We need a pneumatic valve terminal: a row of solenoid valves on one base, with one air supply and one control cable. It's for small packaging-machine builders, who now plumb and wire single valves by hand and lose half a day per machine. A typical machine has six double-acting cylinders. If the power drops, five must stay where they are and the sixth must go back to its start. They also want one spare place for a later valve. Plan on 20,000 a year, with a factory cost under 120 euros each.

It bolts with M4 screws to a shelf 200 mm long and 120 mm deep, and everything screwed into it must stay inside that, tubes not counted. Keep it under 1.4 kg, as it often rides on a moving frame. Supply comes through an 8 mm tube, the cylinders use 6 mm tube, and the main ports should be G1/8 so people can fit their own connectors. Air is 2.5 to 8 bar, dry, filtered to 40 microns. Each valve should pass 200 l/min at 6 bar, and all six sometimes move together. A few customers run their cylinders below 2.5 bar and have separate control air, so a fitter must be able to change over on site with a hex key.

Control is 24 V DC through a standard 25-pin D-sub cable, 20 W at most with everything on. Valves may stay energised all shift at 50 °C; the cold end is -5 °C. IP40 is enough. A fitter must be able to work and latch each valve by screwdriver with no power, but a knock mustn't set one off. Changing a valve mustn't mean undoing tubes or wires.

# The design

**Eight places in 200 mm**

Six valves, one spare place and, as shown below, one extra air feed make eight stations. The 6 mm tube fittings are 9.8 mm across, so I set the pitch at 10.5 mm and make the valves 10.3 mm wide. The row takes 84 mm. Connector, end margins, silencers and the far-end inlet take another 113 mm, so the length is 197 mm. A 15 mm pitch would give 233 mm.

| Choice | Taken | Alternative, and why it loses |
|---|---|---|
| Base | one aluminium rail, galleries running through | eight stacked blocks: seven joints, each with five air passages to seal |
| Valve drive | small pilot valve, air moves the spool | direct solenoid: must push about 4 N over 2.5 mm, from a coil 8 mm wide |
| Spool sealing | rubber rings | lapped metal spool: clearances of a few microns, with 40 micron dirt in the air |
| Both pilots | behind the valve body | one at each end: electrical contacts at both ends |
| D-sub | on top, at the left end | on the back: 107 + 16 = 123 mm deep, over the limit |
| Wiring | boards and plug-in pins | loose wires: hand work on every coil line, against the cost target |

**A rail that is also the pipework**

The rail is 145 x 91.5 x 23 mm. Its section is about 1,577 mm², so before cross-drilling it weighs 1,577 x 145 x 2.7e-6 = 0.62 kg. The same section in steel would weigh 1.8 kg and break the mass limit alone.

Exhausts 3 and 5 run in 6.5 mm galleries. Supply 1 lies between them as an oval, 5 mm wide and 8 mm high. The drillings for ports 2 and 4 pass on either side with 1.0 mm of metal. A round gallery of equal area would be 6.6 mm wide and leave 0.2 mm.

Port 2 sits half a pitch beside its valve. Directly below, its M7 thread would run into the front mounting screw; moved over, it clears the screws on both sides by 0.75 mm.

A 28 x 15 mm channel at the back carries the long circuit board in ribbed slots.

**Six cylinders moving together**

The narrowest openings in a valve's path are about 7 mm², so six valves offer about 42 mm². The inlet fitting's 6 mm bore is only 28 mm². A supply plate in the fifth station adds a second feed, 10.3 mm² at its narrowest, and two more silencers. Using the rail's far end for this would put 30 mm silencers at both ends: 30 + 145 + 30 = 205 mm, too long.

These two feeds alone would give only 38.3 / 6 = 6.4 mm² a valve. In series with the valve's own 7 mm², that would cut the 250 l/min estimated for one valve to 250 / √(1 + (7 / 6.4)²) = 169 l/min each. So a second 8 mm inlet, on its own tube, feeds the far end of supply 1: 66.3 / 6 = 11 mm² a valve gives 250 / √(1 + (7 / 11)²) = 211 l/min each, and 30 + 145 + 22 = 197 mm still fits.

The exhaust side falls short. Six valves moving alike share one 33 mm² gallery and the supply plate's 10 mm²: 43 / 6 = 7.2 mm² a valve gives 250 / √(1 + (7 / 7.2)²) = 179 l/min each. Silencers at most 22 mm long must replace the plugs at the far ends of 3 and 5.

**Switching at 2.5 bar**

The spool runs in a 5 mm bore with a 2.5 mm stroke. Six rings part the five ports, and in mid-stroke all ports are shut off from each other. The six rings' friction, with the ramps that lead the rings onto their lands, is estimated at up to 4.2 N.

- An 8 mm piston has 50.3 mm², so it pushes with 12.6 N at 2.5 bar.
- The five holding valves have a pilot and a piston for each direction. Without current the rings' friction holds the spool.
- The returning valve has one piston. Pilot air on the 5 mm end of its spool pushes back with 4.9 N, helped by a light spring, estimated at 0.85 to 1.45 N.
- Driving that valve leaves 12.6 - 4.9 - 1.45 = 6.2 N; returning it gives at least 5.7 N. Both beat 4.2 N, and leave at least 1.5 N for the piston's own ring.
- A 6 mm piston would leave 7.1 - 4.9 - 1.45 = 0.7 N and stall.

**Pilots that stay on all shift**

Each coil moves a needle 0.2 mm. Its tip pushes a 1.5 mm ball off a 0.5 mm supply seat, then its cone shuts the vent. At 8 bar the air holds the ball with only 0.196 mm² x 0.8 = 0.16 N. A circuit on the long board, not drawn here, gives full voltage to pull in, then a small holding current: 14 W with all eleven coils pulling in, 5.6 W held. With the spare place filled and the voltage 10% high, pull-in takes 14 x 13/11 x 1.1² = 20.0 W, and more in the cold, so the circuit must stagger it.

Pilot air runs in lanes moulded open in the housing's underside, which a welded sole closes. This avoids long cross-drillings and their plugs.

**Own air or separate control air**

A cross drilling joins the supply to the pilot gallery. The selector screw stands one turn off its seat there. Screwed home with a 2.5 mm hex key, it parts the two, and control air enters through an M5 port.

**Overrides and valve changes**

Each button lies 0.2 mm below its collar. A screwdriver pushes it 2 mm and turns it 45° to latch. It loads a spring that moves the needle, so the push doesn't go straight into the soft seat.

The collar alone keeps out only flat things wider than its 4.2 mm hole. A narrower point or the corner of a box could press a button and drive a cylinder onto a hand, so a clear cap snaps over each button's collar, at the cost of eleven small mouldings. Its 1.5 mm roof stands 2.7 mm above the button. A 2 mm point in the middle stresses the roof by about 0.62 MPa per newton, so polycarbonate's 60 MPa allows 60 / 0.62 = 97 N. The screwdriver lifts the cap off by a toe, and a latched button shows through it.

Two M2 screws hold a valve from above. Tubes stay in the rail, and the valve's pins plug into a socket on the long board. A shroud longer than the pins guides them in.

**Pieces and how they are made at 20,000 a year**

| Pieces | Material | Process and what it asks |
|---|---|---|
| Rail | aluminium 6063-T6 | extruded with main galleries and channel, milled; pilot galleries gun-drilled |
| Valve bodies | aluminium 6061-T6 | sawn bar, bored, milled; one straight bore |
| Spools, pilot plug | aluminium 6061-T6 | turned |
| Supply plate | aluminium 6063-T6 | sawn bar, milled |
| End caps, housings, soles, hoods, covers, coil cases, blanking plate | PA6-GF30 | injection moulded; draft, cored walls |
| Bobbins, board spacers | PA6 | injection moulded |
| Pistons | acetal | turned, so no parting line crosses the ring groove |
| Buttons; lenses, override caps | acetal; polycarbonate | injection moulded; the caps' hooks spring off the core |
| Seats, joint seals | TPU | injection moulded; no flash on a seat |
| Gaskets, spool and piston rings | NBR | press moulded |
| Cores, armatures; needles | stainless 430; 303 | turned; needle shank ground |
| Yokes | steel DC01 | stamped |
| Long M2 screws; selector | 23MnB4; C10C | cold headed, thread rolled |
| Springs | stainless 304 | coiled |
| Boards; coils | FR4; copper | etched and soldered; wound |

The mould tools are justified by six housings, end caps and hoods per terminal, 120,000 of each a year. Bought parts are the D-sub plug, headers and sockets, fittings, silencers, plugs, balls, O-rings, coil pins, locking posts and short screws.

**Order of assembly**

1. Slide the long board into the rail and snap on the end covers.
2. Build the D-sub and its board into the cover; screw it down.
3. Build each valve: spool and pistons into the body, housing and cap over their seals, tie screws, pilots, coils, board, buttons, hood.
4. Press the gaskets into the rail; screw down valves and plates.
5. Fit selector, fittings, plugs and silencers. Test every coil and check for leaks, then snap on the override caps.

**Check against the brief**

| Target | Verdict |
|---|---|
| 200 x 120 mm | met: 197 x 107 mm |
| 1.4 kg | met: 1.2 kg |
| Six valves, one spare place | met |
| Five hold, one returns without power | to be tested; friction must hold the five under vibration |
| 2.5 to 8 bar | to be tested; forces suffice on estimated friction, the welded pilot lanes need a pressure test |
| 200 l/min, six together | missed for six together, by estimate: supply gives about 210 l/min each, exhaust about 180 until the far-end silencers are added; about 250 l/min for one valve, to be tested |
| 20 W | not shown: 14 W at 24 V, but 20 W or more with a seventh valve and high voltage; staggered pull-in has yet to be designed |
| 8 and 6 mm tube, G1/8, D-sub 25, M4 screws | sizes met; a single supply tube missed: six valves together need three, which the buyer must agree to |
| Separate control air by hex key | met |
| Overrides latch, safe from knocks | latching met; knocks to be tested with the caps on. A cap left off bares its button to a narrow point or the corner of a box, which can drive a cylinder onto a hand; the cap needs a hinge that springs it shut |
| Valve change without tubes or wires | met |
| -5 to 50 °C, continuous duty | to be tested |
| IP40 | to be tested; valves stand 0.2 mm apart |
| 120 euros | not costed; parts, tools and labour must be priced before release; the extruded rail, moulded parts and plug-in boards serve it |

Weak spots still open:

- The returning valve needs pilot air as well as its spring. If air fails too, it may stay put. The buyer must say whether that will do; if not, a stronger spring must replace that pilot air and beat the friction alone, as the piston can't drive against both at 2.5 bar.
- Each armature rests only 0.04 mm clear when the vent shuts, so it must be bonded to its needle over a shim. How far the soft seat sinks when hot must be worked out against that gap.
- The mounting screws clamp plastic at up to about 80 MPa under their heads. Steel washers must spread the load across the 5 mm recesses. Loss of clamp through creep needs a warm test.
- The two work ports under the supply plate carry fittings that are never used; the costing must settle whether they stay.

design.py (build123d, millimetres) builds the pieces and their assembly, and ends with product, the parts list, where each made piece names the folder of its shop programs. Its other words: bodies: what moves as one, the first standing still; joins: how the copies of a body hold; joints: a tree, each at 0 in the pose drawn; after: joints that move first; holds_by: the pair that keeps a setting, or hand, or load; stops: copies that meet at the end of a range; springs: their two ends; order: each copy with the way it comes from, and how far; show: about six seconds of the product at work; stands: false if it is held, hung or bolted down; mounted: what a wall, door or bench holds; comes_out: pulls right out; yearly: how many are made in a year; spec: the ratings, loads, sizes and flows of such a product; turn: leaves its place by turning. Part 1 of 2:

FILE: design.py
"""Pneumatic valve terminal: six piloted 5/2 valves, a supply plate and a blanking plate on one rail."""
from math import radians, sqrt, tan

from build123d import *


DRAFT = 0.5
SLOPE = tan(radians(DRAFT))
SEAL_T, SEAL_SEAT = 1, 0.8  # joint seals and cover gasket, free and squeezed
CORD, GROOVE_W, GLAND = 1, 1.3, 0.8  # O-ring cord, and the width and depth of its room
LEAD_L, LEAD_H = 0.3, 0.1  # lead-in of 18 degrees for an O-ring

# Threads: major diameter, pitch, tap drill. G18 is ISO 228 G1/8, UNC4 is 4-40 UNC.
M2, M25, M4, M5, M7 = (2, 0.4, 1.6), (2.5, 0.45, 2.05), (4, 0.7, 3.3), (5, 0.8, 4.2), (7, 1, 6)
G18, UNC4 = (9.73, 0.907, 8.8), (2.85, 0.635, 2.3)
DEPTHS = {M2: (5.8, 7), M25: (7.2, 8.5), M4: (7, 9), M5: (6, 8), M7: (6, 7.5), G18: (9, 10.5)}  # tapped, drilled

# Rail
RAIL_L, RAIL_W, RAIL_H, RAIL_R = 145, 91.5, 23, 0.5
PITCH, FIRST = 10.5, 57
STATIONS = [FIRST + n * PITCH for n in range(8)]
PORT_3, PORT_1, PORT_5 = MAIN_PORTS = (9.5, 11.5), (25.5, 15.5), (41.5, 11.5)  # y, z
PORT_14, PORT_84 = PILOT_PORTS = (54, 16), (50.5, 4.5)
GALLERY_D, SUPPLY_GALLERY, GALLERY_SHIFT, PILOT_GALLERY_D = 6.5, (8, 5), 1, 3
PORT_2, PORT_4 = (-PITCH / 2, 18), (0, 5.5)  # x from the station, z
WORK_PORTS = [(x + dx, z) for dx, z in (PORT_2, PORT_4) for x in STATIONS]
MOUNT_D, MOUNT_HOLES = 4.5, [(x, y) for x in (4.5, RAIL_L - 4.5) for y in (17.5, 33.5)]
SELECTOR, EARTH = (20, 18), (36.5, 17.5)
SELECTOR_D, SELECTOR_PROUD, SELECTOR_KEY = 8, 2.3, 2.5
SELECTOR_ROOT, SELECTOR_RING_AT, SELECTOR_THREAD, SELECTOR_STEM = 6.5, 1.05, (3.2, 7.6), 3
# diameter and depth of the selector's seal bore, thread, tap drill, seat, and passage to gallery 14
SELECTOR_BORES = ((SELECTOR_ROOT + 2 * GLAND, 3.4), (M5[0], 9), (M5[2], 10.5), (3.8, 33), (2.5, 56.5))
INLET_DEPTH = 25  # the inlet is drilled on past the selector's stem
CHANNEL_Y, CHANNEL_W, CHANNEL_H = 75.5, 28, 15  # electrical channel
RIB, RIB_T, BOARD_SLOT, BOARD_Z = 1.2, 1.6, 2, 12.3  # ribs that guide the long board
LINK, LINK_WINDOW = (33, CHANNEL_Y), (24, 7)  # header between the two boards
END_T, END_Y, END_PLUG = 1, 60, 3
END_ROOT = END_T / 2  # radius at the foot of the end cover's rim, which runs out at the channel's edge
END_RIM = (CHANNEL_W - 2 * (RIB + END_ROOT), CHANNEL_H - 2 * END_ROOT)
CATCH_X, CATCH_Y, CATCH_D, CATCH_DEPTH = 13.5, 81, 3, 20  # holes from below, for the end covers' hooks
CATCHES = [(x, CATCH_Y) for x in (CATCH_X, RAIL_L - CATCH_X)]

# Valve: x from the station's middle, z from the rail's top
VALVE_W, VALVE_L, BODY_R = 10.3, 88.7, 0.4
HALF = VALVE_W / 2
CAP_L, BODY_L, BODY_H, BOSS_H, HOOD_H = 5.5, 42, 29.5, 33, 31
MID, BODY_END = CAP_L + BODY_L / 2, CAP_L + BODY_L
CAP_LIP, BOSS_FRONT, BOSS_BACK, COLUMN_END = 7.2, 44, 53.5, 55.3
SCREW_YS, SCREW_SEAT, SCREW_HOLE, SCREW_RECESS = (2.6, 50.5), 31, 2.2, 5
TIES, TIE_SEAT, TIE_RECESS = ((3.1, 4.3), (-3.1, 25.3)), 1.5, 3.9  # x, z
MOUNTING_SCREW, TIE_SCREW = (36, 4, 1.6), (53, 3.5, 1.4)  # M2: length, head diameter, head height
TIE_TAPPED, TIE_DRILLED, SCREW_THREAD, RECESS_DEPTH = 7.8, 8.6, 8, 0.9  # the tie screws grip 3.5 diameters of the plastic
DIMPLE_X, DIMPLE_D, DIMPLE_DEPTH = 3, 1, 0.8

# Spool and bore, from the body's middle
AXIS_Z, BORE, CYLINDER, STROKE = 10, 5, 8, 2.5
CHAMBERS, CHAMBER_D, CHAMBER_W = (-10.5, -5.25, 0, 5.25, 10.5), 6.7, 2.5  # ports 3, 2, 1, 4, 5
RAMP_L, RAMP_H, SHOULDER = 0.45, 0.2, 16
PORT_X, PORT_L, PORT_DEPTH = -1.1, 4.6, 9.5
BREATHER_D, BREATHER_AT, BREATHER_Z, BREATHER_BALL = 0.95, SHOULDER + 0.25, AXIS_Z + 3.2, 1
RINGS = (-13.85, -8.75, -1.75, 1.75, 8.75, 13.85)  # in mid-stroke all six lie on their lands
RING_W, RING_ROOT, RING_STRETCH, RING_OVERSIZE = 0.8, 2.3, 0.2, 0.12
LAND_D, NECK_D, FLANK = 4, 2.5, 0.4
LAND_W = RING_W + 2 * FLANK
PISTON_D, PISTON_L, PISTON_ROOT, PISTON_SOCKET, PIP_D = 7.8, 2.3, 5.4, (2.45, 1.6), 3
PIP_END = BODY_L / 2 - SHOULDER - STROKE
PISTON_AT = SHOULDER + STROKE / 2
SPOOL_END, SPOOL_Y = PISTON_AT + PISTON_SOCKET[1], MID + STROKE / 2
RETURN_SPRING = (0.3, 3.4, SPOOL_Y + RINGS[0] - LAND_W / 2 - CAP_L)  # wire, outside, fitted
JOINT_RING, JOINT_LOOP, JOINT_SEAL_W, JOINT_GROOVE = 8.5, 3.5, 0.6, 0.9  # the joint seal's middle line, round cylinder and duct 12

# Pilot passages
PILOT_YS = (62.5, 77.5)
SOLE_T, TONGUE_TOP, LANE_TOP, LANE_W, UPTAKE_D = 1, 1.4, 2.4, 1.1, 1
LANE_12, LANE_SUPPLY, LANE_14, LANE_84 = -3.1, -0.8, 1.5, 3.4
PILOT_IN, PILOT_OUT = PILOT_EYES = (LANE_SUPPLY, PORT_14[0]), (LANE_84, PORT_84[0])
DUCT_12, DUCT_14 = DUCTS = (-2.5, 17.5), (2.3, 9.5)  # x, z
STACKS, STACK_DS, DUCT_D = ((LANE_12, 52.8), (LANE_14, 57.3)), (1.6, 1.2), 1.1  # they rise from the lanes to the ducts
OUTLETS, VENTS = ((LANE_12, PILOT_YS[1]), (LANE_14, PILOT_YS[0] - 2.7)), [(LANE_84, y + 2.3) for y in PILOT_YS]
LANES = [*zip(STACKS, OUTLETS), (PILOT_IN, (LANE_SUPPLY, PILOT_YS[1])), (PILOT_OUT, VENTS[1])]
CAP_LANE, CAP_LANE_DEPTH = (DUCT_12, (DUCT_12[0], AXIS_Z + 1.5)), 1.8

# Station face of the rail
GASKET_X, GASKET_BARS = 4.1, [MID + y for y in (-16.75, -8.55, -2.25, 2.25, 8.55, 16.75)]
GASKET_RUNS = [*[((-GASKET_X, y), (GASKET_X, y)) for y in GASKET_BARS],
               *[((x, GASKET_BARS[-1]), (x, GASKET_BARS[0])) for x in (-GASKET_X, GASKET_X)],
               ((LANE_84, GASKET_BARS[-1]), PILOT_OUT), (PILOT_OUT, PILOT_IN)]
GASKET_GROOVE, GASKET_SEAT, EYE_D, BEAD_W, BEAD_H = 1.5, 1.2, 3.6, 1, 1.5
RISER_D, WORK_DUCT_D, PILOT_RISER_D = 3.8, 4, 1.8
RISERS = ((PORT_X, MID - 5.4, PORT_2[1] - 2), (PORT_X, MID + 5.4, PORT_4[1] - 1.5))  # x, y, floor
WORK_DUCTS = ((PORT_2[0] + 0.95, PORT_2[1], MID - 4.2), (PORT_4[0], PORT_4[1] - 0.5, MID + 7))  # x, z, depth
PILOT_RISERS = [(*eye, z) for eye, (_, z) in zip(PILOT_EYES, PILOT_PORTS)]
CROSS_SLOT, CROSS_SLOTS = (5.6, 2), (([MID], 5), ([MID - 10.8, MID + 10.8], 1.8))  # places and depth: port 1, and the mouths of 3 and 5
EXHAUSTS, EXHAUST_SLOT, EXHAUST_DEPTH = ((0.3, MID - 12.75), (0.3, MID + 12.75)), (5.5, 3), 11
CONTACT_Y, CONTACT_WINDOW, PIN_PITCH = 86.1, (8.8, 4.3, 1.5), 2
SHROUD_L, SHROUD_ROOM = 8.8, (6.3, 2.3)

# Pilots
FLOOR_H, HOUSING_END = 11, 87.6
WELL_D, RECESS_D, POCKET_Z, POCKET_STEP = 1.75, 4.1, 4.5, 8.1
SEAT_Z, OUTLET_Z, VENT_SEAT_Z, ORIFICE, OUTLET_D = 4.6, 5.6, 6.6, 0.5, 0.6
SEAT_D, SEAT_WAIST = 2.4, 1.8
BALL_D, LIFT = 1.5, 0.2
BALL_Z = SEAT_Z - sqrt(BALL_D**2 - ORIFICE**2) / 2
BALL_SPRING = (0.1, 1.3, 2)
CORE_D, CORE_BORE, CORE_RELIEF, POLE_Z = 3, 1.2, 1.4, 19
CORE_FOOT_D, CORE_RIM_D, CORE_RIM = 5.4, 7.4, (9.2, FLOOR_H - GROOVE_W)
FOOT_ROOT, FOOT_RING_Z, CORE_ROOT, VENT_Z, CROSS_D = 4, 7.1, 6, 8.6, 0.7
UPTAKES = (OUTLETS, OUTLET_Z + 0.5), (VENTS, VENT_Z + 0.4)  # they rise from the lanes and break into the pockets' sides
REST_GAP = 0.04  # left as the vent shuts: the armature lies on a shim on its own core while it is bonded to the seated needle
ARMATURE_D, ARMATURE_L, ARMATURE_Z, ARMATURE_CUP = 2.9, 7.5, POLE_Z + LIFT + REST_GAP, (1.9, 1.5)
NEEDLE_D, NEEDLE_NECK, NEEDLE_TIP, NEEDLE_L, NEEDLE_STEP = 1.17, 0.8, 0.3, 20, 4.5
NEEDLE_Z = BALL_Z + BALL_D / 2
CASE_FLOOR, CASE_WALL = 1, 0.9
YOKE_Z, YOKE_T, YOKE_R, YOKE_W, YOKE_H = FLOOR_H + CASE_FLOOR, 1, 0.5, 7.2, 14.5
YOKE_BACK, YOKE_FOOT, YOKE_SCREW, YOKE_SCREW_HOLE, YOKE_HOLES = 7.1, 7.8, 5.9, 1.8, (3.06, 3.2)
BOBBIN_BORE, BOBBIN_WALL, BOBBIN_H, BOBBIN_W, COIL_D = 3.1, 0.6, 12.4, 8, 7.9
COIL_PIN_D, COIL_PIN_L, COIL_PIN_GRIP, COIL_POST_D, COIL_POST_TOP = 0.6, 4, 1.7, 2, BOBBIN_H + 1.6
COIL_PINS = [(x, 3.8) for x in (-2.75, 2.75)]

# Hood and overrides
CASE_END, CASE_TOP, EAR_L, EAR_Z = 85.3, 19.3, 2.6, (17, 23.5)
HOOD_WALL, HOOD_ROOM, ROOF_Z = 1, 8.6, HOOD_H - 1
COLLAR_D, COLLAR_TOP, COLLAR_HOLE, COLLAR_BEVEL = 7.8, 34, 4.2, 0.7
CAP_NOTCH, CAP_NOTCH_YS = 1.2, [y + side * COLLAR_D / 2 for y in PILOT_YS for side in (-1, 1)]
LENS_Y, LENS_W, LENS_L, LENS_Z = 85.4, 2.2, 3.6, HOOD_H - 0.2
BARB_W, BARB_H, BARB_Z, TAB_Z = 4, 0.8, (3.3, 7.3), SOLE_T + 0.3
HOOD_GATE, GATE_POCKET = (BOSS_BACK - 1, (BODY_H + BOSS_H) / 2), (2.4, 0.5)  # y, z; diameter, depth
SPACER_T, VALVE_BOARD_T = 1.2, 0.8
VALVE_BOARD_Z = YOKE_Z + YOKE_H + SPACER_T
PUSH, LOCK, LOCK_RISE, LUG = 2, 45, 0.5, (5.9, 1.2, 2.3)  # travel, locking turn, rise into the detent, and lugs
SKIRT_D, SKIRT_BORE, SKIRT_DEPTH, BUTTON_PIN_Z = 4.6, 3, 1.8, 0.4
BUTTON_Z = VALVE_BOARD_Z + VALVE_BOARD_T + PUSH  # pushed, it stands on the board
BUTTON_SPRING = (0.32, 2.8, BUTTON_Z + SKIRT_DEPTH - VALVE_BOARD_Z)  # stands on the spacer
PUSHER_Z = ARMATURE_Z + ARMATURE_L - ARMATURE_CUP[1]
PUSHER_SPRING = (0.2, 1.7, BUTTON_Z + SKIRT_DEPTH - PUSHER_Z)  # from armature to button: under 1 N of a push reaches the seat
FEED_YS = (13.5, 25.5, 37.5)  # supply plate
FEED_SLOT, FEED_SLOTS, FEED_FLOOR = (5.5, 2.5), [MID + y for y in (-11.5, 0, 11.5)], 4
DECK, SLOPE_FOOT = (CAP_LIP + 0.1, BOSS_FRONT + 2), BOSS_BACK + BOSS_H - HOOD_H  # both plates

# Cover and IEC 60807-3 D-sub 25 plug
COVER_X, COVER_L, COVER_H, COVER_WALL, COVER_ROOF, COVER_DRAFT = 30.5, 42, 16, 2, 1.5, 1.5
COVER_COVE, COVER_ROOT = 0.8, 0.4  # inside radii under the roof, and at ribs and boss
COVER_SCREWS, COVER_SEAT = [(x, y) for x in (12.8, 46) for y in (3.5, RAIL_W - 3.5)], 13.5
DSUB, POST_SPAN, POST_H, DSUB_PITCH, DSUB_ROWS, DSUB_STAND = (23.5, 36.5), 47.04, 4.8, 2.77, 2.84, 6.3
DSUB_SHELL = (8.36, 38.96)
DSUB_PINS = [(side * DSUB_ROWS / 2, ((n - 1) / 2 - i) * DSUB_PITCH) for side, n in ((1, 13), (-1, 12)) for i in range(n)]
DSUB_Z = RAIL_H + COVER_H - COVER_ROOF

# Boards, as x0, x1, y0, y1
BOARD_T, SOCKET_H = 1.6, 4.3
LONG_BOARD = (END_PLUG + 0.1, RAIL_L - END_PLUG - 0.1, CHANNEL_Y - 13.8, CHANNEL_Y + 13.8)
PLUG_BOARD, PLUG_BOARD_Z = (14, 44, 8, 84), DSUB_Z - DSUB_STAND - BOARD_T
BOARD_SCREW, BOARD_SCREW_HOLE = (LINK[0], 81), 2.4
VALVE_BOARD, BUTTON_HOLE = (-3.9, 3.9, 58.5, 87.3), 3.1
SOCKET_Z, PAD_HOLE = BOARD_Z + BOARD_T, 0.85
PIN_W, PIN_TAIL, CONTACT_W, PIN_Z, LINK_PIN_L, VALVE_PIN_L = 0.5, 2.8, 1.1, SOCKET_Z + 0.8, 18, 37.5
CONTACTS = [(n * PIN_PITCH, CONTACT_Y) for n in (-1, 0, 1)]  # coil 14, common, coil 12
LINK_PINS = [(LINK[0] + side * (n - 4.5) * PIN_PITCH, LINK[1] + side * PIN_PITCH / 2) for side in (1, -1) for n in range(10)]

CUT = Mode.SUBTRACT
UP, DOWN, FRONT, BACK, LEFT, RIGHT = (0, 0, 1), (0, 0, -1), (0, -1, 0), (0, 1, 0), (-1, 0, 0), (1, 0, 0)
ON_BASE = (Align.CENTER, Align.CENTER, Align.MIN)


def block(x0, x1, y0, y1, z0, z1, mode=Mode.ADD):
    with Locations(((x0 + x1) / 2, (y0 + y1) / 2, (z0 + z1) / 2)):
        Box(abs(x1 - x0), abs(y1 - y0), abs(z1 - z0), mode=mode)


def rod(at, way, d, length, mode=Mode.ADD):
    with Locations(Plane(at, z_dir=way)):
        Cylinder(d / 2, length, align=ON_BASE, mode=mode)


def hole(at, way, d, depth):
    rod(at, way, d, depth, CUT)


def cored(at, way, d, depth):
    """A moulded hole with draft, d at its far end."""
    with Locations(Plane(at, z_dir=way)):
        Cone(d / 2 + depth * SLOPE, d / 2, depth, align=ON_BASE, mode=CUT)


def side_pockets(side, pockets):
    """The cores that hollow a side of a valve-wide moulding, each as y0, y1, z0, z1, depth."""
    with BuildPart() as cores:
        for y0, y1, z0, z1, depth in pockets:
            with BuildSketch(Plane.YZ.offset(side * HALF)), Locations((y0, z0)):
                RectangleRounded(y1 - y0, z1 - z0, 0.8, align=Align.MIN)
            extrude(amount=depth, dir=(-side, 0, 0), taper=1)
    return cores.part


def tapped(at, way, thread):
    hole(at, way, thread[0], DEPTHS[thread][0])
    hole(at, way, thread[2], DEPTHS[thread][1])


def turned(*outline):
    """An outline of (diameter, z) revolved about z."""
    with BuildPart() as piece:
        with BuildSketch(Plane.XZ):
            Polygon(*[(d / 2, z) for d, z in outline], align=None)
        revolve(axis=Axis.Z)
    return piece.part


def tube(outside, inside, length, z=0):
    return turned((inside, z), (outside, z), (outside, z + length), (inside, z + length))


def groove(outside, root, z, width=GROOVE_W):
    return [(outside, z - width / 2), (root, z - width / 2), (root, z + width / 2), (outside, z + width / 2)]


def runs(ends, width, mode=Mode.ADD):
    """Round-ended strips in a sketch, each between two points."""
    for start, end in ends:
        SlotCenterPoint((Vector(start) + Vector(end)) / 2, end, width, mode=mode)


# ---- Rail

def rail_section():
    """The extrusion, whose top is faced afterwards."""
    with BuildSketch() as section:
        RectangleRounded(RAIL_W, RAIL_H + RAIL_R, RAIL_R, align=Align.MIN)
        with Locations((GALLERY_SHIFT, 0)):
            with Locations(PORT_3, PORT_5):
                Circle(GALLERY_D / 2, mode=CUT)
            with Locations(PORT_1):
                SlotOverall(*SUPPLY_GALLERY, rotation=90, mode=CUT)
        with Locations(*PILOT_PORTS):
            Circle(PILOT_GALLERY_D / 2, mode=CUT)
        with Locations((CHANNEL_Y, RAIL_H / 2)):
            RectangleRounded(CHANNEL_W, CHANNEL_H, RAIL_R, mode=CUT)
        with Locations((CHANNEL_Y, BOARD_Z + BOARD_SLOT / 2)), GridLocations(CHANNEL_W, BOARD_SLOT + RIB_T, 2, 2):
            RectangleRounded(2 * RIB, RIB_T, 0.4)
    return section.sketch


def gasket_outline(width, eye):
    with BuildSketch() as outline:
        runs(GASKET_RUNS, width)
        with Locations(*PILOT_EYES):
            Circle(eye / 2)
    return outline.sketch


def make_rail():
    gasket_groove = gasket_outline(GASKET_GROOVE, EYE_D)
    with BuildPart() as rail:
        with BuildSketch(Plane.YZ):
            add(rail_section())
        extrude(amount=RAIL_L)
        top, row = Plane.XY.offset(RAIL_H), [(x, 0) for x in STATIONS]
        split(bisect_by=top, keep=Keep.BOTTOM)
        with BuildSketch(top), Locations(row):
            add(gasket_groove)
        extrude(amount=-GASKET_SEAT, mode=CUT)
        for ys, depth in CROSS_SLOTS:
            with BuildSketch(top), Locations([(x, y) for x in STATIONS for y in ys]):
                SlotOverall(*CROSS_SLOT)
            extrude(amount=-depth, mode=CUT)
        with BuildSketch(top), Locations(row), Locations(*EXHAUSTS):
            SlotOverall(*EXHAUST_SLOT, rotation=90)
        extrude(amount=-EXHAUST_DEPTH, mode=CUT)
        with BuildSketch(top):
            with Locations(row), Locations((0, CONTACT_Y)):
                RectangleRounded(*CONTACT_WINDOW)
            with Locations(LINK):
                SlotOverall(*LINK_WINDOW)
        extrude(amount=-(RAIL_H - CHANNEL_H) / 2, mode=CUT)
        with Locations(row):
            for d, risers in ((RISER_D, RISERS), (PILOT_RISER_D, PILOT_RISERS)):
                for x, y, floor in risers:
                    hole((x, y, RAIL_H), DOWN, d, RAIL_H - floor)
            for y in SCREW_YS:
                tapped((0, y, RAIL_H), DOWN, M2)
            for x, z in (PORT_2, PORT_4):
                tapped((x, 0, z), BACK, M7)
            for x, z, depth in WORK_DUCTS:
                hole((x, 0, z), BACK, WORK_DUCT_D, depth)
        for x, way in ((0, RIGHT), (RAIL_L, LEFT)):
            for thread, ports in ((G18, MAIN_PORTS), (M5, PILOT_PORTS)):
                with Locations([(x, *port) for port in ports]):
                    tapped((0, 0, 0), way, thread)
        with Locations(MOUNT_HOLES):
            hole((0, 0, 0), UP, MOUNT_D, RAIL_H)
        with Locations(CATCHES):
            hole((0, 0, 0), UP, CATCH_D, CATCH_DEPTH)
        with Locations(COVER_SCREWS[0::2]):
            tapped((0, 0, RAIL_H), DOWN, M25)
        with Locations(COVER_SCREWS[1::2]):  # tapped through into the channel
            hole((0, 0, RAIL_H), DOWN, M25[0], 5)
        tapped((EARTH[0], 0, EARTH[1]), BACK, M4)
        hole((0, *PORT_1), RIGHT, G18[2], INLET_DEPTH)
        for d, depth in SELECTOR_BORES:
            hole((SELECTOR[0], 0, SELECTOR[1]), BACK, d, depth)
    return rail.part


def selector_outline(thread=M5[0]):
    """From the tip to the head's underside, with the rail's face at z = 0; the cone stands one turn off its seat."""
    (_, seat), (passage, _) = SELECTOR_BORES[-2:]
    start, end = SELECTOR_THREAD
    cone = [(d, M5[1] - seat + (d - passage) / 2 / tan(radians(30))) for d in (1.8, SELECTOR_STEM)]
    blank = M5[0] - 0.65 * M5[1]
    return [(0, cone[0][1]), *cone, (SELECTOR_STEM, -end - 0.8), (blank, -end), (thread, 0.2 - end), (thread, -start),
            (blank, 0.2 - start), (blank, M5[1] - start), (SELECTOR_D, M5[1] - start)]


def make_selector():
    """As it stands, gallery 1 feeds the pilots; screwed home, it parts gallery 14 from it for external pilot air."""
    with BuildPart() as selector:
        add(turned(*selector_outline(), *groove(SELECTOR_D, SELECTOR_ROOT, -SELECTOR_RING_AT), (SELECTOR_D, SELECTOR_PROUD), (0, SELECTOR_PROUD)))
        chamfer(selector.edges().filter_by(GeomType.CIRCLE).sort_by(Axis.Z)[-1], 0.4)
        with BuildSketch(Plane.XY.offset(SELECTOR_PROUD)):
            RegularPolygon(SELECTOR_KEY / 2, 6, major_radius=False)
        extrude(amount=-SELECTOR_KEY, mode=CUT)
    return selector.part


def make_end_cover():
    with BuildPart() as cover:
        front, back, h = END_Y - CHANNEL_Y, RAIL_W - CHANNEL_Y, RAIL_H / 2
        with BuildSketch():
            with BuildLine():
                Polyline((front, -h), (back, -h), (back, h), (front, h))
                ThreePointArc((front, h), (front - 1.7, 0), (front, -h))
            make_face()
        extrude(amount=END_T)
        with BuildSketch():  # centres it in the channel, and stops the long board
            RectangleRounded(*END_RIM, 2 * END_T)
            offset(amount=-END_T, mode=CUT)
        extrude(amount=-END_PLUG)
        fillet(cover.edges(Select.LAST).group_by(Axis.Z)[-1], END_ROOT)
        arm, catch = (CHANNEL_H - 0.3) / 2, 1 - CATCH_X
        root = END_RIM[1] / 2 - arm
        for side in (1, -1):  # spring arms, with hooks that let go when the cover is prised off
            for width, corners in ((4, [(root - END_T, -END_PLUG), (root, -END_PLUG), (0, catch + 0.35), (0, catch - 3), (-0.8, catch - 3)]),
                                   (1.6, [(0, catch + 0.35), (0.75, catch - 0.4), (0.75, catch - 0.9), (0, catch - 2.4)])):
                with BuildSketch(Plane.YZ.offset(CATCH_Y - CHANNEL_Y)):
                    Polygon(*[(side * (arm + y), z) for y, z in corners], align=None)
                extrude(amount=width / 2, both=True)
    return cover.part


def make_station_gasket():
    """A ladder round the five ports, which lies in grooves; its tail, with the two pilot eyes, lets it in one way only."""
    with BuildPart() as gasket:
        with BuildSketch():
            add(gasket_outline(BEAD_W, EYE_D - 0.2))
            with Locations((0, MID)), GridLocations(2 * GASKET_X, 27, 2, 2):  # nubs that grip the groove
                Circle(GASKET_GROOVE / 2 + 0.05)
            with Locations(*PILOT_EYES):
                Circle(PILOT_RISER_D / 2, mode=CUT)
        extrude(amount=BEAD_H)
    return gasket.part


# ---- Main stage of a valve

def bore_outline():
    """Diameter and place along the bore; a ramp leads the rings onto every land."""
    mouth = [(CYLINDER + 0.2, BODY_L / 2), (CYLINDER, BODY_L / 2 - RAMP_L), (CYLINDER, SHOULDER),
             (BORE + 2 * RAMP_H, SHOULDER), (BORE, SHOULDER - RAMP_L)]
    flank = [(BORE, CHAMBER_W / 2 + RAMP_L), (BORE + 2 * RAMP_H, CHAMBER_W / 2), (CHAMBER_D, CHAMBER_W / 2)]
    chamber = [(d, -z) for d, z in flank] + flank[::-1]
    return [(d, -z) for d, z in mouth] + [(d, at + z) for at in CHAMBERS for d, z in chamber] + mouth[::-1]


def make_valve_body():
    with BuildPart() as body:
        Box(VALVE_W, BODY_L, BODY_H, align=ON_BASE)
        fillet(body.edges().filter_by(Axis.Y), BODY_R)
        with Locations(Plane((0, 0, AXIS_Z), x_dir=UP, z_dir=BACK)):
            add(turned((0, -BODY_L / 2), *bore_outline(), (0, BODY_L / 2)), mode=CUT)
        with BuildSketch(), Locations([(PORT_X, y) for y in CHAMBERS]):
            SlotOverall(PORT_L, CHAMBER_W)
        extrude(amount=PORT_DEPTH, mode=CUT)
        for x, z in (*TIES, DUCT_12):
            hole((x, -BODY_L / 2, z), BACK, SCREW_HOLE, BODY_L)
        for y in (-BREATHER_AT, BREATHER_AT):  # vents the room behind each piston
            hole((HALF, y, BREATHER_Z), LEFT, BREATHER_D, HALF - 1.5)
    return body.part


def make_spool():
    with BuildPart() as spool:
        Cylinder(NECK_D / 2, 2 * SPOOL_END)
        chamfer(spool.edges().filter_by(GeomType.CIRCLE), 0.2)
        with Locations([(0, 0, z) for z in RINGS]):
            Cylinder(LAND_D / 2, LAND_W)
            add(tube(BORE, RING_ROOT, RING_W, -RING_W / 2), mode=CUT)
    return spool.part


def profile_ring(root, bore):
    """As moulded: it is stretched into a deep, snug groove, and only its narrow crest rubs."""
    with BuildPart() as ring:
        add(tube(bore + RING_OVERSIZE, root - RING_STRETCH, RING_W, -RING_W / 2))
        with BuildSketch(Plane.XZ), Locations(((bore + RING_OVERSIZE) / 2, 0)):
            Polygon((0, 0.12), (0, RING_W / 2), (-0.5, RING_W / 2), align=None)
            mirror(about=Plane.XZ)
        revolve(axis=Axis.Z, mode=CUT)
    return ring.part


def make_spool_seal():
    return profile_ring(RING_ROOT, BORE)


def make_piston_seal():
    return profile_ring(PISTON_ROOT, CYLINDER)


def make_piston():
    """Its pip stops the spool, and lets air in behind it."""
    socket, depth = PISTON_SOCKET
    return turned((socket, 0), (PISTON_D, 0), *groove(PISTON_D, PISTON_ROOT, PISTON_L / 2, RING_W), (PISTON_D, PISTON_L),
                  (PIP_D, PISTON_L), (PIP_D, PIP_END), (0, PIP_END), (0, depth), (socket, depth))


def joint_outline(width):
    """A ring round the cylinder, and on it a loop round duct 12 and the cap's lane."""
    with BuildSketch() as outline:
        runs([CAP_LANE], JOINT_LOOP + width)
        runs([CAP_LANE], JOINT_LOOP - width, CUT)
        with Locations((0, AXIS_Z)):
            Circle((JOINT_RING + width) / 2)
            Circle((JOINT_RING - width) / 2, mode=CUT)
    return outline.sketch


def joint_groove(y, depth):
    """The seal fills 85% of it; the screws clamp the solid face on both sides."""
    with BuildPart() as room:
        with BuildSketch(Plane.XZ.offset(-y)):
            add(joint_outline(JOINT_GROOVE))
        extrude(amount=depth)
    return room.part


def make_joint_seal():
    with BuildPart() as seal:
        extrude(joint_outline(JOINT_SEAL_W), SEAL_T)
    return seal.part


def screw_way(y, top):
    """The hole of a mounting screw, cored from both ends."""
    cored((0, y, 0), UP, SCREW_HOLE, BODY_H / 2)
    cored((0, y, top), DOWN, SCREW_HOLE, top - BODY_H / 2)


def front_screw_seat():
    hole((0, SCREW_YS[0], SCREW_SEAT), UP, SCREW_RECESS, BOSS_H)
    block(-1.5, 1.5, -1, SCREW_YS[0], SCREW_SEAT, BOSS_H, CUT)


def make_end_cap():
    with BuildPart() as cap:
        with BuildSketch():
            face = HALF - CAP_L * SLOPE
            Polygon((face, 0), (HALF, CAP_L), (HALF, CAP_LIP), (-HALF, CAP_LIP), (-HALF, CAP_L), (-face, 0), align=None)
        extrude(amount=BOSS_H)
        fillet(cap.edges().filter_by(Axis.Z).group_by(Axis.Y)[0], 0.4)
        block(-HALF, HALF, CAP_L, CAP_LIP, 0, BODY_H, CUT)
        add(joint_groove(CAP_L, SEAL_SEAT), mode=CUT)
        with BuildSketch(Plane.XZ.offset(-CAP_L)):
            runs([CAP_LANE], LANE_W)  # leads pilot air 12 under the seal's ring to the front piston
        extrude(amount=CAP_LANE_DEPTH, mode=CUT)
        for x, z in TIES:
            hole((x, 0, z), BACK, SCREW_HOLE, CAP_L)
            hole((x, 0, z), BACK, TIE_RECESS, TIE_SEAT)
            block(x, 2 * x, 0, TIE_SEAT, z - 1.3, z + 1.3, CUT)
        screw_way(SCREW_YS[0], SCREW_SEAT)
        front_screw_seat()
        hole((DIMPLE_X, CAP_LIP - 1.4, BOSS_H), DOWN, DIMPLE_D, DIMPLE_DEPTH)
    return cap.part


def screw_outline(length, head, height):
    """Diameter and z of a long M2 screw with a pan head, from its tip."""
    return [(0, -length), (M2[0], -length), (M2[0], 0), (head, 0), (head, height - 0.8), (head - 0.4, height - 0.3), (head - 1.2, height), (0, height)]


def cross_recess(arm=1, web=0.3):
    quarter = [(arm, -web), (arm, web), (web, web)]
    return [(c * x - s * y, s * x + c * y) for c, s in ((1, 0), (0, 1), (-1, 0), (0, -1)) for x, y in quarter]


def long_screw(length, head, height):
    with BuildPart() as screw:
        add(turned(*screw_outline(length, head, height)))
        with BuildSketch(Plane.XY.offset(height)):
            Polygon(*cross_recess(), align=None)
        extrude(amount=-RECESS_DEPTH, mode=CUT)
    return screw.part


def make_mounting_screw():
    return long_screw(*MOUNTING_SCREW)


def make_tie_screw():
    return long_screw(*TIE_SCREW)


# ---- Pilot stage: each coil pushes a ball off its supply seat and shuts the vent with the same needle

def pilot_pocket():
    """The ball's well, the supply ring's recess, and the bores for the core's two rings, each with a lead-in."""
    bores = [corner for d, z0, z1 in ((FOOT_ROOT + 2 * GLAND, POCKET_Z, POCKET_STEP), (CORE_ROOT + 2 * GLAND, POCKET_STEP, FLOOR_H))
             for corner in ((d, z0), (d, z1 - 0.3), (d + 0.3, z1))]
    return turned((0, SOLE_T), (WELL_D, SOLE_T), (WELL_D, SEAT_Z - GLAND), (RECESS_D, SEAT_Z - GLAND), (RECESS_D, POCKET_Z), *bores, (0, FLOOR_H))


def make_pilot_housing(ties=TIES):
    with BuildPart() as housing:
        with BuildSketch(Plane.YZ):
            Polygon((BODY_END, SOLE_T), (HOUSING_END, SOLE_T), (HOUSING_END, FLOOR_H), (COLUMN_END - 0.1, FLOOR_H),
                    (COLUMN_END - 0.3, BODY_H), (BODY_END, BODY_H), align=None)
        extrude(amount=HALF, both=True)
        with BuildSketch(Plane.YZ):  # barb for the hood
            Polygon((HOUSING_END, BARB_Z[0]), (HOUSING_END + BARB_H, BARB_Z[0]), (HOUSING_END + BARB_H, BARB_Z[0] + 1.2),
                    (HOUSING_END, BARB_Z[1]), align=None)
        extrude(amount=BARB_W / 2, both=True)
        add(joint_groove(BODY_END, -SEAL_SEAT), mode=CUT)
        with BuildSketch():  # closed by the sole
            runs(LANES, LANE_W)
        extrude(amount=LANE_TOP, mode=CUT)
        with Locations([(0, y) for y in PILOT_YS]):
            add(pilot_pocket(), mode=CUT)
            hole((0, YOKE_SCREW, FLOOR_H), DOWN, 1.35, 7.6)
        for places, top in UPTAKES:
            with Locations(*places):
                hole((0, 0, 0), UP, UPTAKE_D, top)
        for (x, y), d, (across, z) in zip(STACKS, STACK_DS, DUCTS):
            cored((x, y, 0), UP, d, z + 0.7)
            cored((across, BODY_END, z), BACK, DUCT_D, y + 0.4 - BODY_END)
        for x, z in ties:
            hole((x, BODY_END, z), BACK, M2[0], TIE_TAPPED)
            hole((x, BODY_END, z), BACK, M2[2], TIE_DRILLED)
        screw_way(SCREW_YS[1], BODY_H)
        with GridLocations(PIN_PITCH, 0, 3, 1):
            cored((0, CONTACT_Y, FLOOR_H), DOWN, 1, FLOOR_H - SOLE_T)
        # cored out from both sides
        both = [(67.3, 72.7, 3.4, 9.7, 3.3), (82.3, 84.7, 2.5, 9.7, 3.2)]
        add(side_pockets(1, [(50, 53.8, 11, 23, 3), *both]), mode=CUT)
        add(side_pockets(-1, [(54.9, 57.7, 3.4, 9.7, 5), *both]), mode=CUT)
    return housing.part


def make_sole():
    """Welded under the housing by ultrasound, it closes the lanes; the ridges that melt are left out."""
    width, length, radius = CONTACT_WINDOW
    with BuildPart() as sole:
        block(-HALF, HALF, BODY_END, VALVE_L, 0, SOLE_T)
        with BuildSketch():  # tongues, which enter the lanes and the wells
            runs(LANES, LANE_W)
            with Locations([(0, y) for y in PILOT_YS]):
                Circle(WELL_D / 2)
            with Locations(*PILOT_EYES):
                Rectangle(1.5, 2.4, mode=CUT)
        extrude(amount=TONGUE_TOP)
        with Locations([(0, y) for y in PILOT_YS]):  # centres the ball's spring
            rod((0, 0, TONGUE_TOP), UP, 0.9, 0.5)
        with Locations(*PILOT_EYES, *CONTACTS):
            hole((0, 0, 0), UP, UPTAKE_D, SOLE_T)
        hole((0, SCREW_YS[1], 0), UP, SCREW_HOLE + 0.2, SOLE_T)
        # the shroud is longer than the pins: it finds the rail's window, then the socket
        with BuildSketch(), Locations((0, CONTACT_Y)):
            RectangleRounded(width - 0.2, length - 0.2, radius - 0.1)
        extrude(amount=-SHROUD_L, taper=DRAFT)
        for flare, depth, taper in ((0.15, SHROUD_L, DRAFT), (0.75, 0.6, 30)):
            with BuildSketch(Plane.XY.offset(-SHROUD_L)), Locations((0, CONTACT_Y)):
                Rectangle(SHROUD_ROOM[0] + flare, SHROUD_ROOM[1] + flare)
            extrude(amount=depth, taper=taper, mode=CUT)
    return sole.part


def make_seat():
    """A soft insert, pressed into the core either way up: the ball shuts it from below and the needle from above; the outlet lies between."""
    outside = SEAT_D + 0.08
    with BuildPart() as seat:
        add(turned((ORIFICE, SEAT_Z), (outside, SEAT_Z), *groove(outside, SEAT_WAIST, OUTLET_Z, CROSS_D), (outside, VENT_SEAT_Z), (ORIFICE, VENT_SEAT_Z)))
        hole((SEAT_D, 0, OUTLET_Z), LEFT, OUTLET_D, 2 * SEAT_D)
    return seat.part


def core_foot():
    """Under its lower ring lies the pilot's outlet; between its two rings the exhaust goes to lane 84."""
    return [(CORE_FOOT_D - 0.4, SEAT_Z), (CORE_FOOT_D - 0.4, FOOT_RING_Z - GROOVE_W / 2), *groove(CORE_FOOT_D, FOOT_ROOT, FOOT_RING_Z)[1:],
            (CORE_FOOT_D, CORE_RIM[0]), *[(CORE_RIM_D, z) for z in CORE_RIM], (CORE_ROOT, CORE_RIM[1]),
            (CORE_ROOT, FLOOR_H - LEAD_L), (CORE_ROOT - 2 * LEAD_H, FLOOR_H)]


def make_core():
    """Its close bore guides the needle, which keeps the armature off the yoke and the exhaust out of the coil."""
    with BuildPart() as core:
        add(turned((CORE_BORE, SEAT_Z), *core_foot(), (CORE_D, FLOOR_H), (CORE_D, POLE_Z), (CORE_BORE, POLE_Z)))
        for d, top in ((SEAT_D, VENT_SEAT_Z), (CORE_RELIEF, CORE_RIM[0])):
            hole((0, 0, 0), UP, d, top)
        for z in (OUTLET_Z, VENT_Z):
            hole((0, 0, z), BACK, CROSS_D, CORE_FOOT_D)
    return core.part


def make_pilot_plug():
    """Fills a single-solenoid valve's empty pilot place; pilot air passes under it to the spool's front end, as an air spring."""
    return turned((0, SEAT_Z), *core_foot(), (0, FLOOR_H))


def make_armature():
    with BuildPart() as armature:
        Cylinder(ARMATURE_D / 2, ARMATURE_L, align=ON_BASE)
        hole((0, 0, 0), UP, CORE_BORE, ARMATURE_L)
        hole((0, 0, ARMATURE_L), DOWN, *ARMATURE_CUP)
    return armature.part


def needle_outline():
    """The tip pushes the ball off the supply seat; one lift on, the 90 degree cone shuts the vent seat."""
    seat = VENT_SEAT_Z + LIFT - NEEDLE_Z
    return [(NEEDLE_TIP, 0), (NEEDLE_TIP, seat - (ORIFICE - NEEDLE_TIP) / 2), (NEEDLE_NECK, seat + (NEEDLE_NECK - ORIFICE) / 2),
            (NEEDLE_NECK, NEEDLE_STEP), (NEEDLE_D, NEEDLE_STEP + 0.3)]


def make_needle():
    return turned((0, 0), *needle_outline(), (NEEDLE_D, NEEDLE_L), (0, NEEDLE_L))


def make_bobbin():
    flange = BOBBIN_H - BOBBIN_WALL
    with BuildPart() as bobbin:
        with BuildSketch(Plane.XY, Plane.XY.offset(flange)):
            RectangleRounded(BOBBIN_W, BOBBIN_W, 0.5)
        extrude(amount=BOBBIN_WALL)
        rod((0, 0, 0), UP, BOBBIN_BORE + 2 * BOBBIN_WALL, BOBBIN_H)
        hole((0, 0, 0), UP, BOBBIN_BORE, BOBBIN_H)
        block(-2.4, 2.4, 3.4, BOBBIN_W, flange, BOBBIN_H, CUT)  # lets the wire's ends out
        with Locations(COIL_PINS):  # posts, whose blind holes keep the pins off the winding
            rod((0, 0, flange), UP, COIL_POST_D, COIL_POST_TOP - flange)
            hole((0, 0, COIL_POST_TOP), DOWN, COIL_PIN_D - 0.02, COIL_PIN_GRIP)  # the pin's knurl bites here but isn't drawn
    return bobbin.part


def make_winding():
    """The taped coil; its ends are twisted double, led up beside the posts and wrapped round the pins."""
    with BuildPart() as winding:
        add(tube(COIL_D, BOBBIN_BORE + 2 * BOBBIN_WALL, BOBBIN_H - 2 * BOBBIN_WALL, BOBBIN_WALL))
        for x, y in COIL_PINS:
            block(x / 2 - 0.1, x / 2 + 0.1, y - 0.1, y + 0.1, BOBBIN_H - 2, COIL_POST_TOP + 0.3)
            block(x / 2, x, y - 0.1, y + 0.1, COIL_POST_TOP + 0.1, COIL_POST_TOP + 0.3)
            rod((x, y, COIL_POST_TOP), UP, COIL_PIN_D + 0.4, 0.5)
            hole((x, y, COIL_POST_TOP), UP, COIL_PIN_D, 0.5)
    return winding.part


def make_yoke():
    outer = YOKE_R + YOKE_T
    with BuildPart() as yoke:
        with BuildSketch(Plane.YZ), Locations((YOKE_BACK, YOKE_H / 2)):
            RectangleRounded(4 * YOKE_BACK, YOKE_H, outer)
            RectangleRounded(4 * YOKE_BACK - 2 * YOKE_T, YOKE_H - 2 * YOKE_T, YOKE_R, mode=CUT)
        extrude(amount=YOKE_W / 2, both=True)
        block(-HALF, HALF, 0, 3 * YOKE_BACK, 0, YOKE_H, CUT)
        block(-YOKE_W / 2, YOKE_W / 2, 0, YOKE_FOOT, 0, YOKE_T)
        rod((0, 0, YOKE_H), DOWN, YOKE_W, YOKE_T)
        with BuildSketch(Plane.XY.offset(EAR_Z[0] - YOKE_Z)):  # ears, which key it in case and hood
            RectangleRounded(VALVE_W, 2 * YOKE_BACK, outer)
            RectangleRounded(VALVE_W - 2 * YOKE_T, 2 * (YOKE_BACK - YOKE_T), YOKE_R, mode=CUT)
            with Locations((0, EAR_L)):
                Rectangle(VALVE_W, 2 * YOKE_BACK, mode=CUT)
        extrude(amount=EAR_Z[1] - EAR_Z[0])
        hole((0, 0, 0), UP, YOKE_HOLES[0], YOKE_T)
        hole((0, 0, YOKE_H), DOWN, YOKE_HOLES[1], YOKE_T)
        hole((0, YOKE_SCREW, 0), UP, YOKE_SCREW_HOLE, YOKE_T)
    return yoke.part


def ear_notches():
    with Locations([(0, y - YOKE_BACK) for y in PILOT_YS]):
        block(-HALF, HALF, -0.1, EAR_L + 0.1, EAR_Z[0] - 0.1, EAR_Z[1] + 0.5, CUT)


def make_coil_case():
    with BuildPart() as case:
        with BuildSketch(Plane.XZ.offset(-CASE_END)):
            with Locations((0, FLOOR_H)):
                Trapezoid(VALVE_W, CASE_TOP - FLOOR_H, 90 - DRAFT, align=(Align.CENTER, Align.MIN))
            with Locations((0, (CASE_TOP + YOKE_Z) / 2)):
                Trapezoid(VALVE_W - 2 * CASE_WALL, CASE_TOP - YOKE_Z, 90 - DRAFT, rotation=180, mode=CUT)
        extrude(amount=CASE_END - COLUMN_END)
        ear_notches()
        with Locations([(0, y, FLOOR_H) for y in PILOT_YS]):
            hole((0, 0, 0), UP, CORE_D + 0.1, CASE_FLOOR)
            hole((0, YOKE_SCREW, 0), UP, YOKE_SCREW_HOLE, CASE_FLOOR)
    return case.part


def make_board_spacer():
    """Insulates the valve board from the yokes, seats the buttons' springs, and passes a push on a button into the yokes."""
    with BuildPart() as spacer:
        with BuildSketch():
            with Locations((0, VALVE_BOARD[2])):
                Rectangle(2 * VALVE_BOARD[1], 25.5, align=(Align.CENTER, Align.MIN))
            with Locations([(0, y) for y in PILOT_YS]):
                Circle(PUSHER_SPRING[1] / 2 + 0.15, mode=CUT)
            runs([((0.8 * x, y + dy), (2 * x, y + dy)) for y in PILOT_YS for x, dy in COIL_PINS], COIL_POST_D + 0.2, CUT)
        extrude(amount=SPACER_T)
        with Locations([(0, y) for y in PILOT_YS]):
            hole((0, 0, 0), UP, ARMATURE_D + 0.6, 0.5)
    return spacer.part


def collars():
    with Locations([(0, y) for y in PILOT_YS]):
        add(turned((COLLAR_HOLE, HOOD_H), (COLLAR_D, HOOD_H), (COLLAR_D - 0.1, COLLAR_TOP - COLLAR_BEVEL),
                   (COLLAR_D - 2 * COLLAR_BEVEL, COLLAR_TOP), (COLLAR_HOLE, COLLAR_TOP)))


def cap_notches():
    """They undercut the foot of each collar, in front and behind, for a snap-on cap."""
    with BuildPart() as notches:
        with Locations([(0, y, HOOD_H) for y in CAP_NOTCH_YS]):
            Box(2 * VALVE_L, CAP_NOTCH, CAP_NOTCH, align=ON_BASE)
    return notches.part


def hood_hollow():
    """The room under the hood's roof, drafted toward its open underside."""
    with BuildPart() as hollow:
        with BuildSketch(Plane.XY.offset(FLOOR_H)), Locations((0, VALVE_L - HOOD_WALL)):
            Rectangle(HOOD_ROOM, VALVE_L, align=(Align.CENTER, Align.MAX))
        extrude(amount=ROOF_Z - FLOOR_H, taper=DRAFT)
        block(-HALF, HALF, -1, COLUMN_END, 0, BOSS_H, CUT)
    return hollow.part


def button_way():
    """The room for a button's skirt and lugs: a ramp throws back a turn of under 30 degrees, and past its crest lies a detent."""
    side, top = LUG[1] / 2 + 0.1, BUTTON_Z + LUG[2]
    locked = top - PUSH + LOCK_RISE
    ramp = [(-2.4, ROOF_Z), (side, ROOF_Z), (side, top + 0.1), (-0.1, top + 0.1)]
    detent = [(-side, ROOF_Z), (side, ROOF_Z), (side, locked - 0.35), (0, locked), (-side, locked - 0.35)]
    with BuildPart() as way:
        for section, turn in ((ramp, 0), (detent, -LOCK)):
            for lug in (0, 180):
                with BuildSketch(Plane.YZ.rotated((0, 0, lug + turn))):
                    Polygon(*section, align=None)
                extrude(amount=LUG[0])
        rod((0, 0, ROOF_Z), UP, LUG[0] + 0.3, COLLAR_TOP - ROOF_Z, Mode.INTERSECT)
        rod((0, 0, ROOF_Z), UP, SKIRT_D + 0.2, top - ROOF_Z)
    return way.part


def make_hood():
    with BuildPart() as hood:
        with BuildSketch(Plane.YZ):
            Polygon((BOSS_FRONT, BODY_H), (COLUMN_END, BODY_H), (COLUMN_END, CASE_TOP), (CASE_END, CASE_TOP),
                    (CASE_END, FLOOR_H), (VALVE_L - HOOD_WALL, FLOOR_H), (VALVE_L - HOOD_WALL + 0.1, TAB_Z), (VALVE_L + 0.1, TAB_Z),
                    (VALVE_L, HOOD_H), (COLUMN_END, HOOD_H), (BOSS_BACK, BOSS_H), (BOSS_FRONT, BOSS_H), align=None)
        extrude(amount=HALF, both=True)
        add(hood_hollow(), mode=CUT)
        collars()
        add(cap_notches(), mode=CUT)
        ear_notches()
        hole((HALF, *HOOD_GATE), LEFT, *GATE_POCKET)  # keeps the gate's stub off the next valve
        hole((0, SCREW_YS[1], BODY_H), UP, SCREW_HOLE, BOSS_H)
        hole((0, SCREW_YS[1], SCREW_SEAT), UP, SCREW_RECESS, BOSS_H)
        with Locations([(0, y) for y in PILOT_YS]):
            add(button_way(), mode=CUT)
        with GridLocations(2.4, 0, 4, 1):  # slots for a label holder
            block(-0.65, 0.65, BOSS_FRONT, BOSS_FRONT + 2.5, BODY_H + 0.8, BOSS_H - 0.8, CUT)
        with GridLocations(2 * PIN_PITCH, 0, 2, 1):  # lamp windows
            block(-LENS_W / 2, LENS_W / 2, LENS_Y, VALVE_L + 1, LENS_Z, HOOD_H, CUT)
            block(-LENS_W / 2, LENS_W / 2, LENS_Y - LENS_L / 2, LENS_Y + LENS_L / 2, ROOF_Z, HOOD_H, CUT)
        with GridLocations(VALVE_W, 0, 2, 1):  # grip recess and sight hole in each side
            block(-0.1, 0.1, 79, 84.3, 27.3, 29.8, CUT)
            block(-0.1, 0.1, 83, 84.8, 23.8, 26.5, CUT)
            block(-1.2, 1.2, 83.5, 84.4, 23.8, 26.5, CUT)  # only a slit goes through, to keep out the 1 mm probe of IP40
        block(-HALF, HALF, VALVE_L - HOOD_WALL - 0.9, VALVE_L - HOOD_WALL, FLOOR_H, FLOOR_H + 4.5, CUT)  # frees the snap's tab
        block(-BARB_W / 2 - 0.2, BARB_W / 2 + 0.2, HOUSING_END, VALVE_L + 1, BARB_Z[0], BARB_Z[1] + 0.2, CUT)
    return hood.part


def make_lens():
    """A rib that runs out to the hood's rear edge."""
    with BuildPart() as lens:
        block(-LENS_W / 2, LENS_W / 2, -LENS_L / 2, VALVE_L - LENS_Y, 0, 0.8)
        fillet(lens.edges().filter_by(Axis.Y).group_by(Axis.Z)[-1], 0.5)
        Box(LENS_W + 0.08, LENS_L + 0.08, 1.2, align=(Align.CENTER, Align.CENTER, Align.MAX))  # pressed into the window
    return lens.part


def make_button():
    height, (across, width, ridge) = COLLAR_TOP - 0.2 - BUTTON_Z, LUG
    with BuildPart() as button:
        rod((0, 0, 0), UP, COLLAR_HOLE - 0.25, height)
        rod((0, 0, 0), UP, SKIRT_D, ridge)
        with BuildSketch(Plane.YZ):  # two lugs, ridged for the hood's detents
            Polygon((-width / 2, 0), (width / 2, 0), (width / 2, ridge - 0.7), (0.1, ridge), (-0.1, ridge), (-width / 2, ridge - 0.7), align=None)
        extrude(amount=across / 2, both=True)
        # hollow for both springs, with a tapered pin that finds the inner one
        add(turned((0, 0), (SKIRT_BORE, 0), (SKIRT_BORE, SKIRT_DEPTH), (1.25, SKIRT_DEPTH), (0.8, BUTTON_PIN_Z), (0, BUTTON_PIN_Z)), mode=CUT)
        block(-1.5, 1.5, -0.4, 0.4, height - 0.8, height, CUT)
    return button.part


def make_blank_button():
    """Shuts the empty collar; it stands with its spigot in the board's hole."""
    top, spigot = PUSH + LUG[2] - 0.1, BUTTON_HOLE - 0.15
    return turned((0, -0.7), (spigot, -0.7), (spigot, 0), (SKIRT_D, 0), (SKIRT_D - 0.1, top), (SKIRT_BORE - 0.1, top), (SKIRT_BORE - 0.3, 0.8), (0, 0.8))


def make_override_cap():
    """It stands on the hood, hooked into the collar's notches by two spring arms; a blade under either arm's toe lifts it off."""
    roof, arm, slot, tip = 5.5, 1.3, 0.5, COLLAR_D / 2 - 0.35
    with BuildPart() as cap:
        add(turned((0, roof), (COLLAR_D + 0.2, roof), (COLLAR_D + 0.3, 0), (9.7, 0), (9.5, roof + 1.1), (8.7, roof + 1.5), (0, roof + 1.5)))
        for side in (1, -1):  # hook inside, toe outside
            with BuildSketch(Plane.YZ):
                Polygon(*[(side * y, z) for y, z in ((tip, 0), (5.7, 0), (5.7, 1.4), (tip + 0.65, 1.4), (tip, 0.75))], align=None)
            extrude(amount=arm + slot / 2, both=True)
        block(-arm - slot, arm + slot, -6, 6, 0, CAP_NOTCH / 2, CUT)  # room for the blade
        for x in (-arm - slot, arm):
            block(x, x + slot, -6, 6, 0, roof, CUT)
    return cap.part


def make_spring(wire, outside, length):
    return tube(outside, outside - 2 * wire, length)


# ---- Plates in the outline of a valve

def plate(draft=0):
    with BuildPart() as body:
        with BuildSketch(Plane.YZ):
            Polygon((0, 0), (VALVE_L, 0), (VALVE_L, HOOD_H), (SLOPE_FOOT, HOOD_H), (BOSS_BACK, BOSS_H), (DECK[1] + draft, BOSS_H),
                    (DECK[1] - draft, BODY_H), (DECK[0] + draft, BODY_H), (DECK[0] - draft, BOSS_H), (0, BOSS_H), align=None)
        extrude(amount=HALF, both=True)
        collars()
        front_screw_seat()
        hole((0, SCREW_YS[1], SCREW_SEAT), UP, SCREW_RECESS, BOSS_H)
    return body.part


def make_blanking_plate():
    with BuildPart() as blank:
        add(plate(draft=0.1))
        add(cap_notches(), mode=CUT)
        with BuildSketch():  # draft on both ends
            lean = HALF * SLOPE
            Polygon((0, 0), (HALF, lean), (HALF, VALVE_L - lean), (0, VALVE_L), (-HALF, VALVE_L - lean), (-HALF, lean), align=None)
        extrude(amount=COLLAR_TOP, mode=Mode.INTERSECT)
        for y in SCREW_YS:
            screw_way(y, SCREW_SEAT)
        pockets = [(5.5, 18.5, 27.5), (20, 33, 27.5), (34.5, 47.5, 27.5), (53.5, 64, 29), (65.5, 75, 29), (76.5, 86.5, 29)]
        for side in (1, -1):  # cored out from both sides to a web
            add(side_pockets(side, [(y0, y1, 2.5, top, HALF - 1) for y0, y1, top in pockets]), mode=CUT)
    return blank.part

def make_supply_plate():
    with BuildPart() as supply:
        add(plate())  # its collars have no notches, which a cutter can't reach
        for y in SCREW_YS:
            hole((0, y, 0), UP, SCREW_HOLE, SCREW_SEAT)
        with BuildSketch(), Locations([(0, y) for y in FEED_SLOTS]):
            SlotOverall(*FEED_SLOT)
        extrude(amount=FEED_FLOOR + 0.5, mode=CUT)
        for y in FEED_YS:
            tapped((0, y, BODY_H), DOWN, M7)
            hole((0, y, FEED_FLOOR), UP, M7[2], BODY_H - FEED_FLOOR)
    return supply.part


# ---- Cover and boards

def cover_hollow():
    with BuildSketch() as hollow:
        with Locations((COVER_X, RAIL_W / 2)):
            Rectangle(COVER_L - 2 * COVER_WALL, RAIL_W - 2 * COVER_WALL)
        for x, y in COVER_SCREWS:
            with Locations((x + (3 if x > COVER_X else -3), y + (3 if y > RAIL_W / 2 else -3))):
                RectangleRounded(13.6, 13.6, 3.8, mode=CUT)
    return hollow.sketch
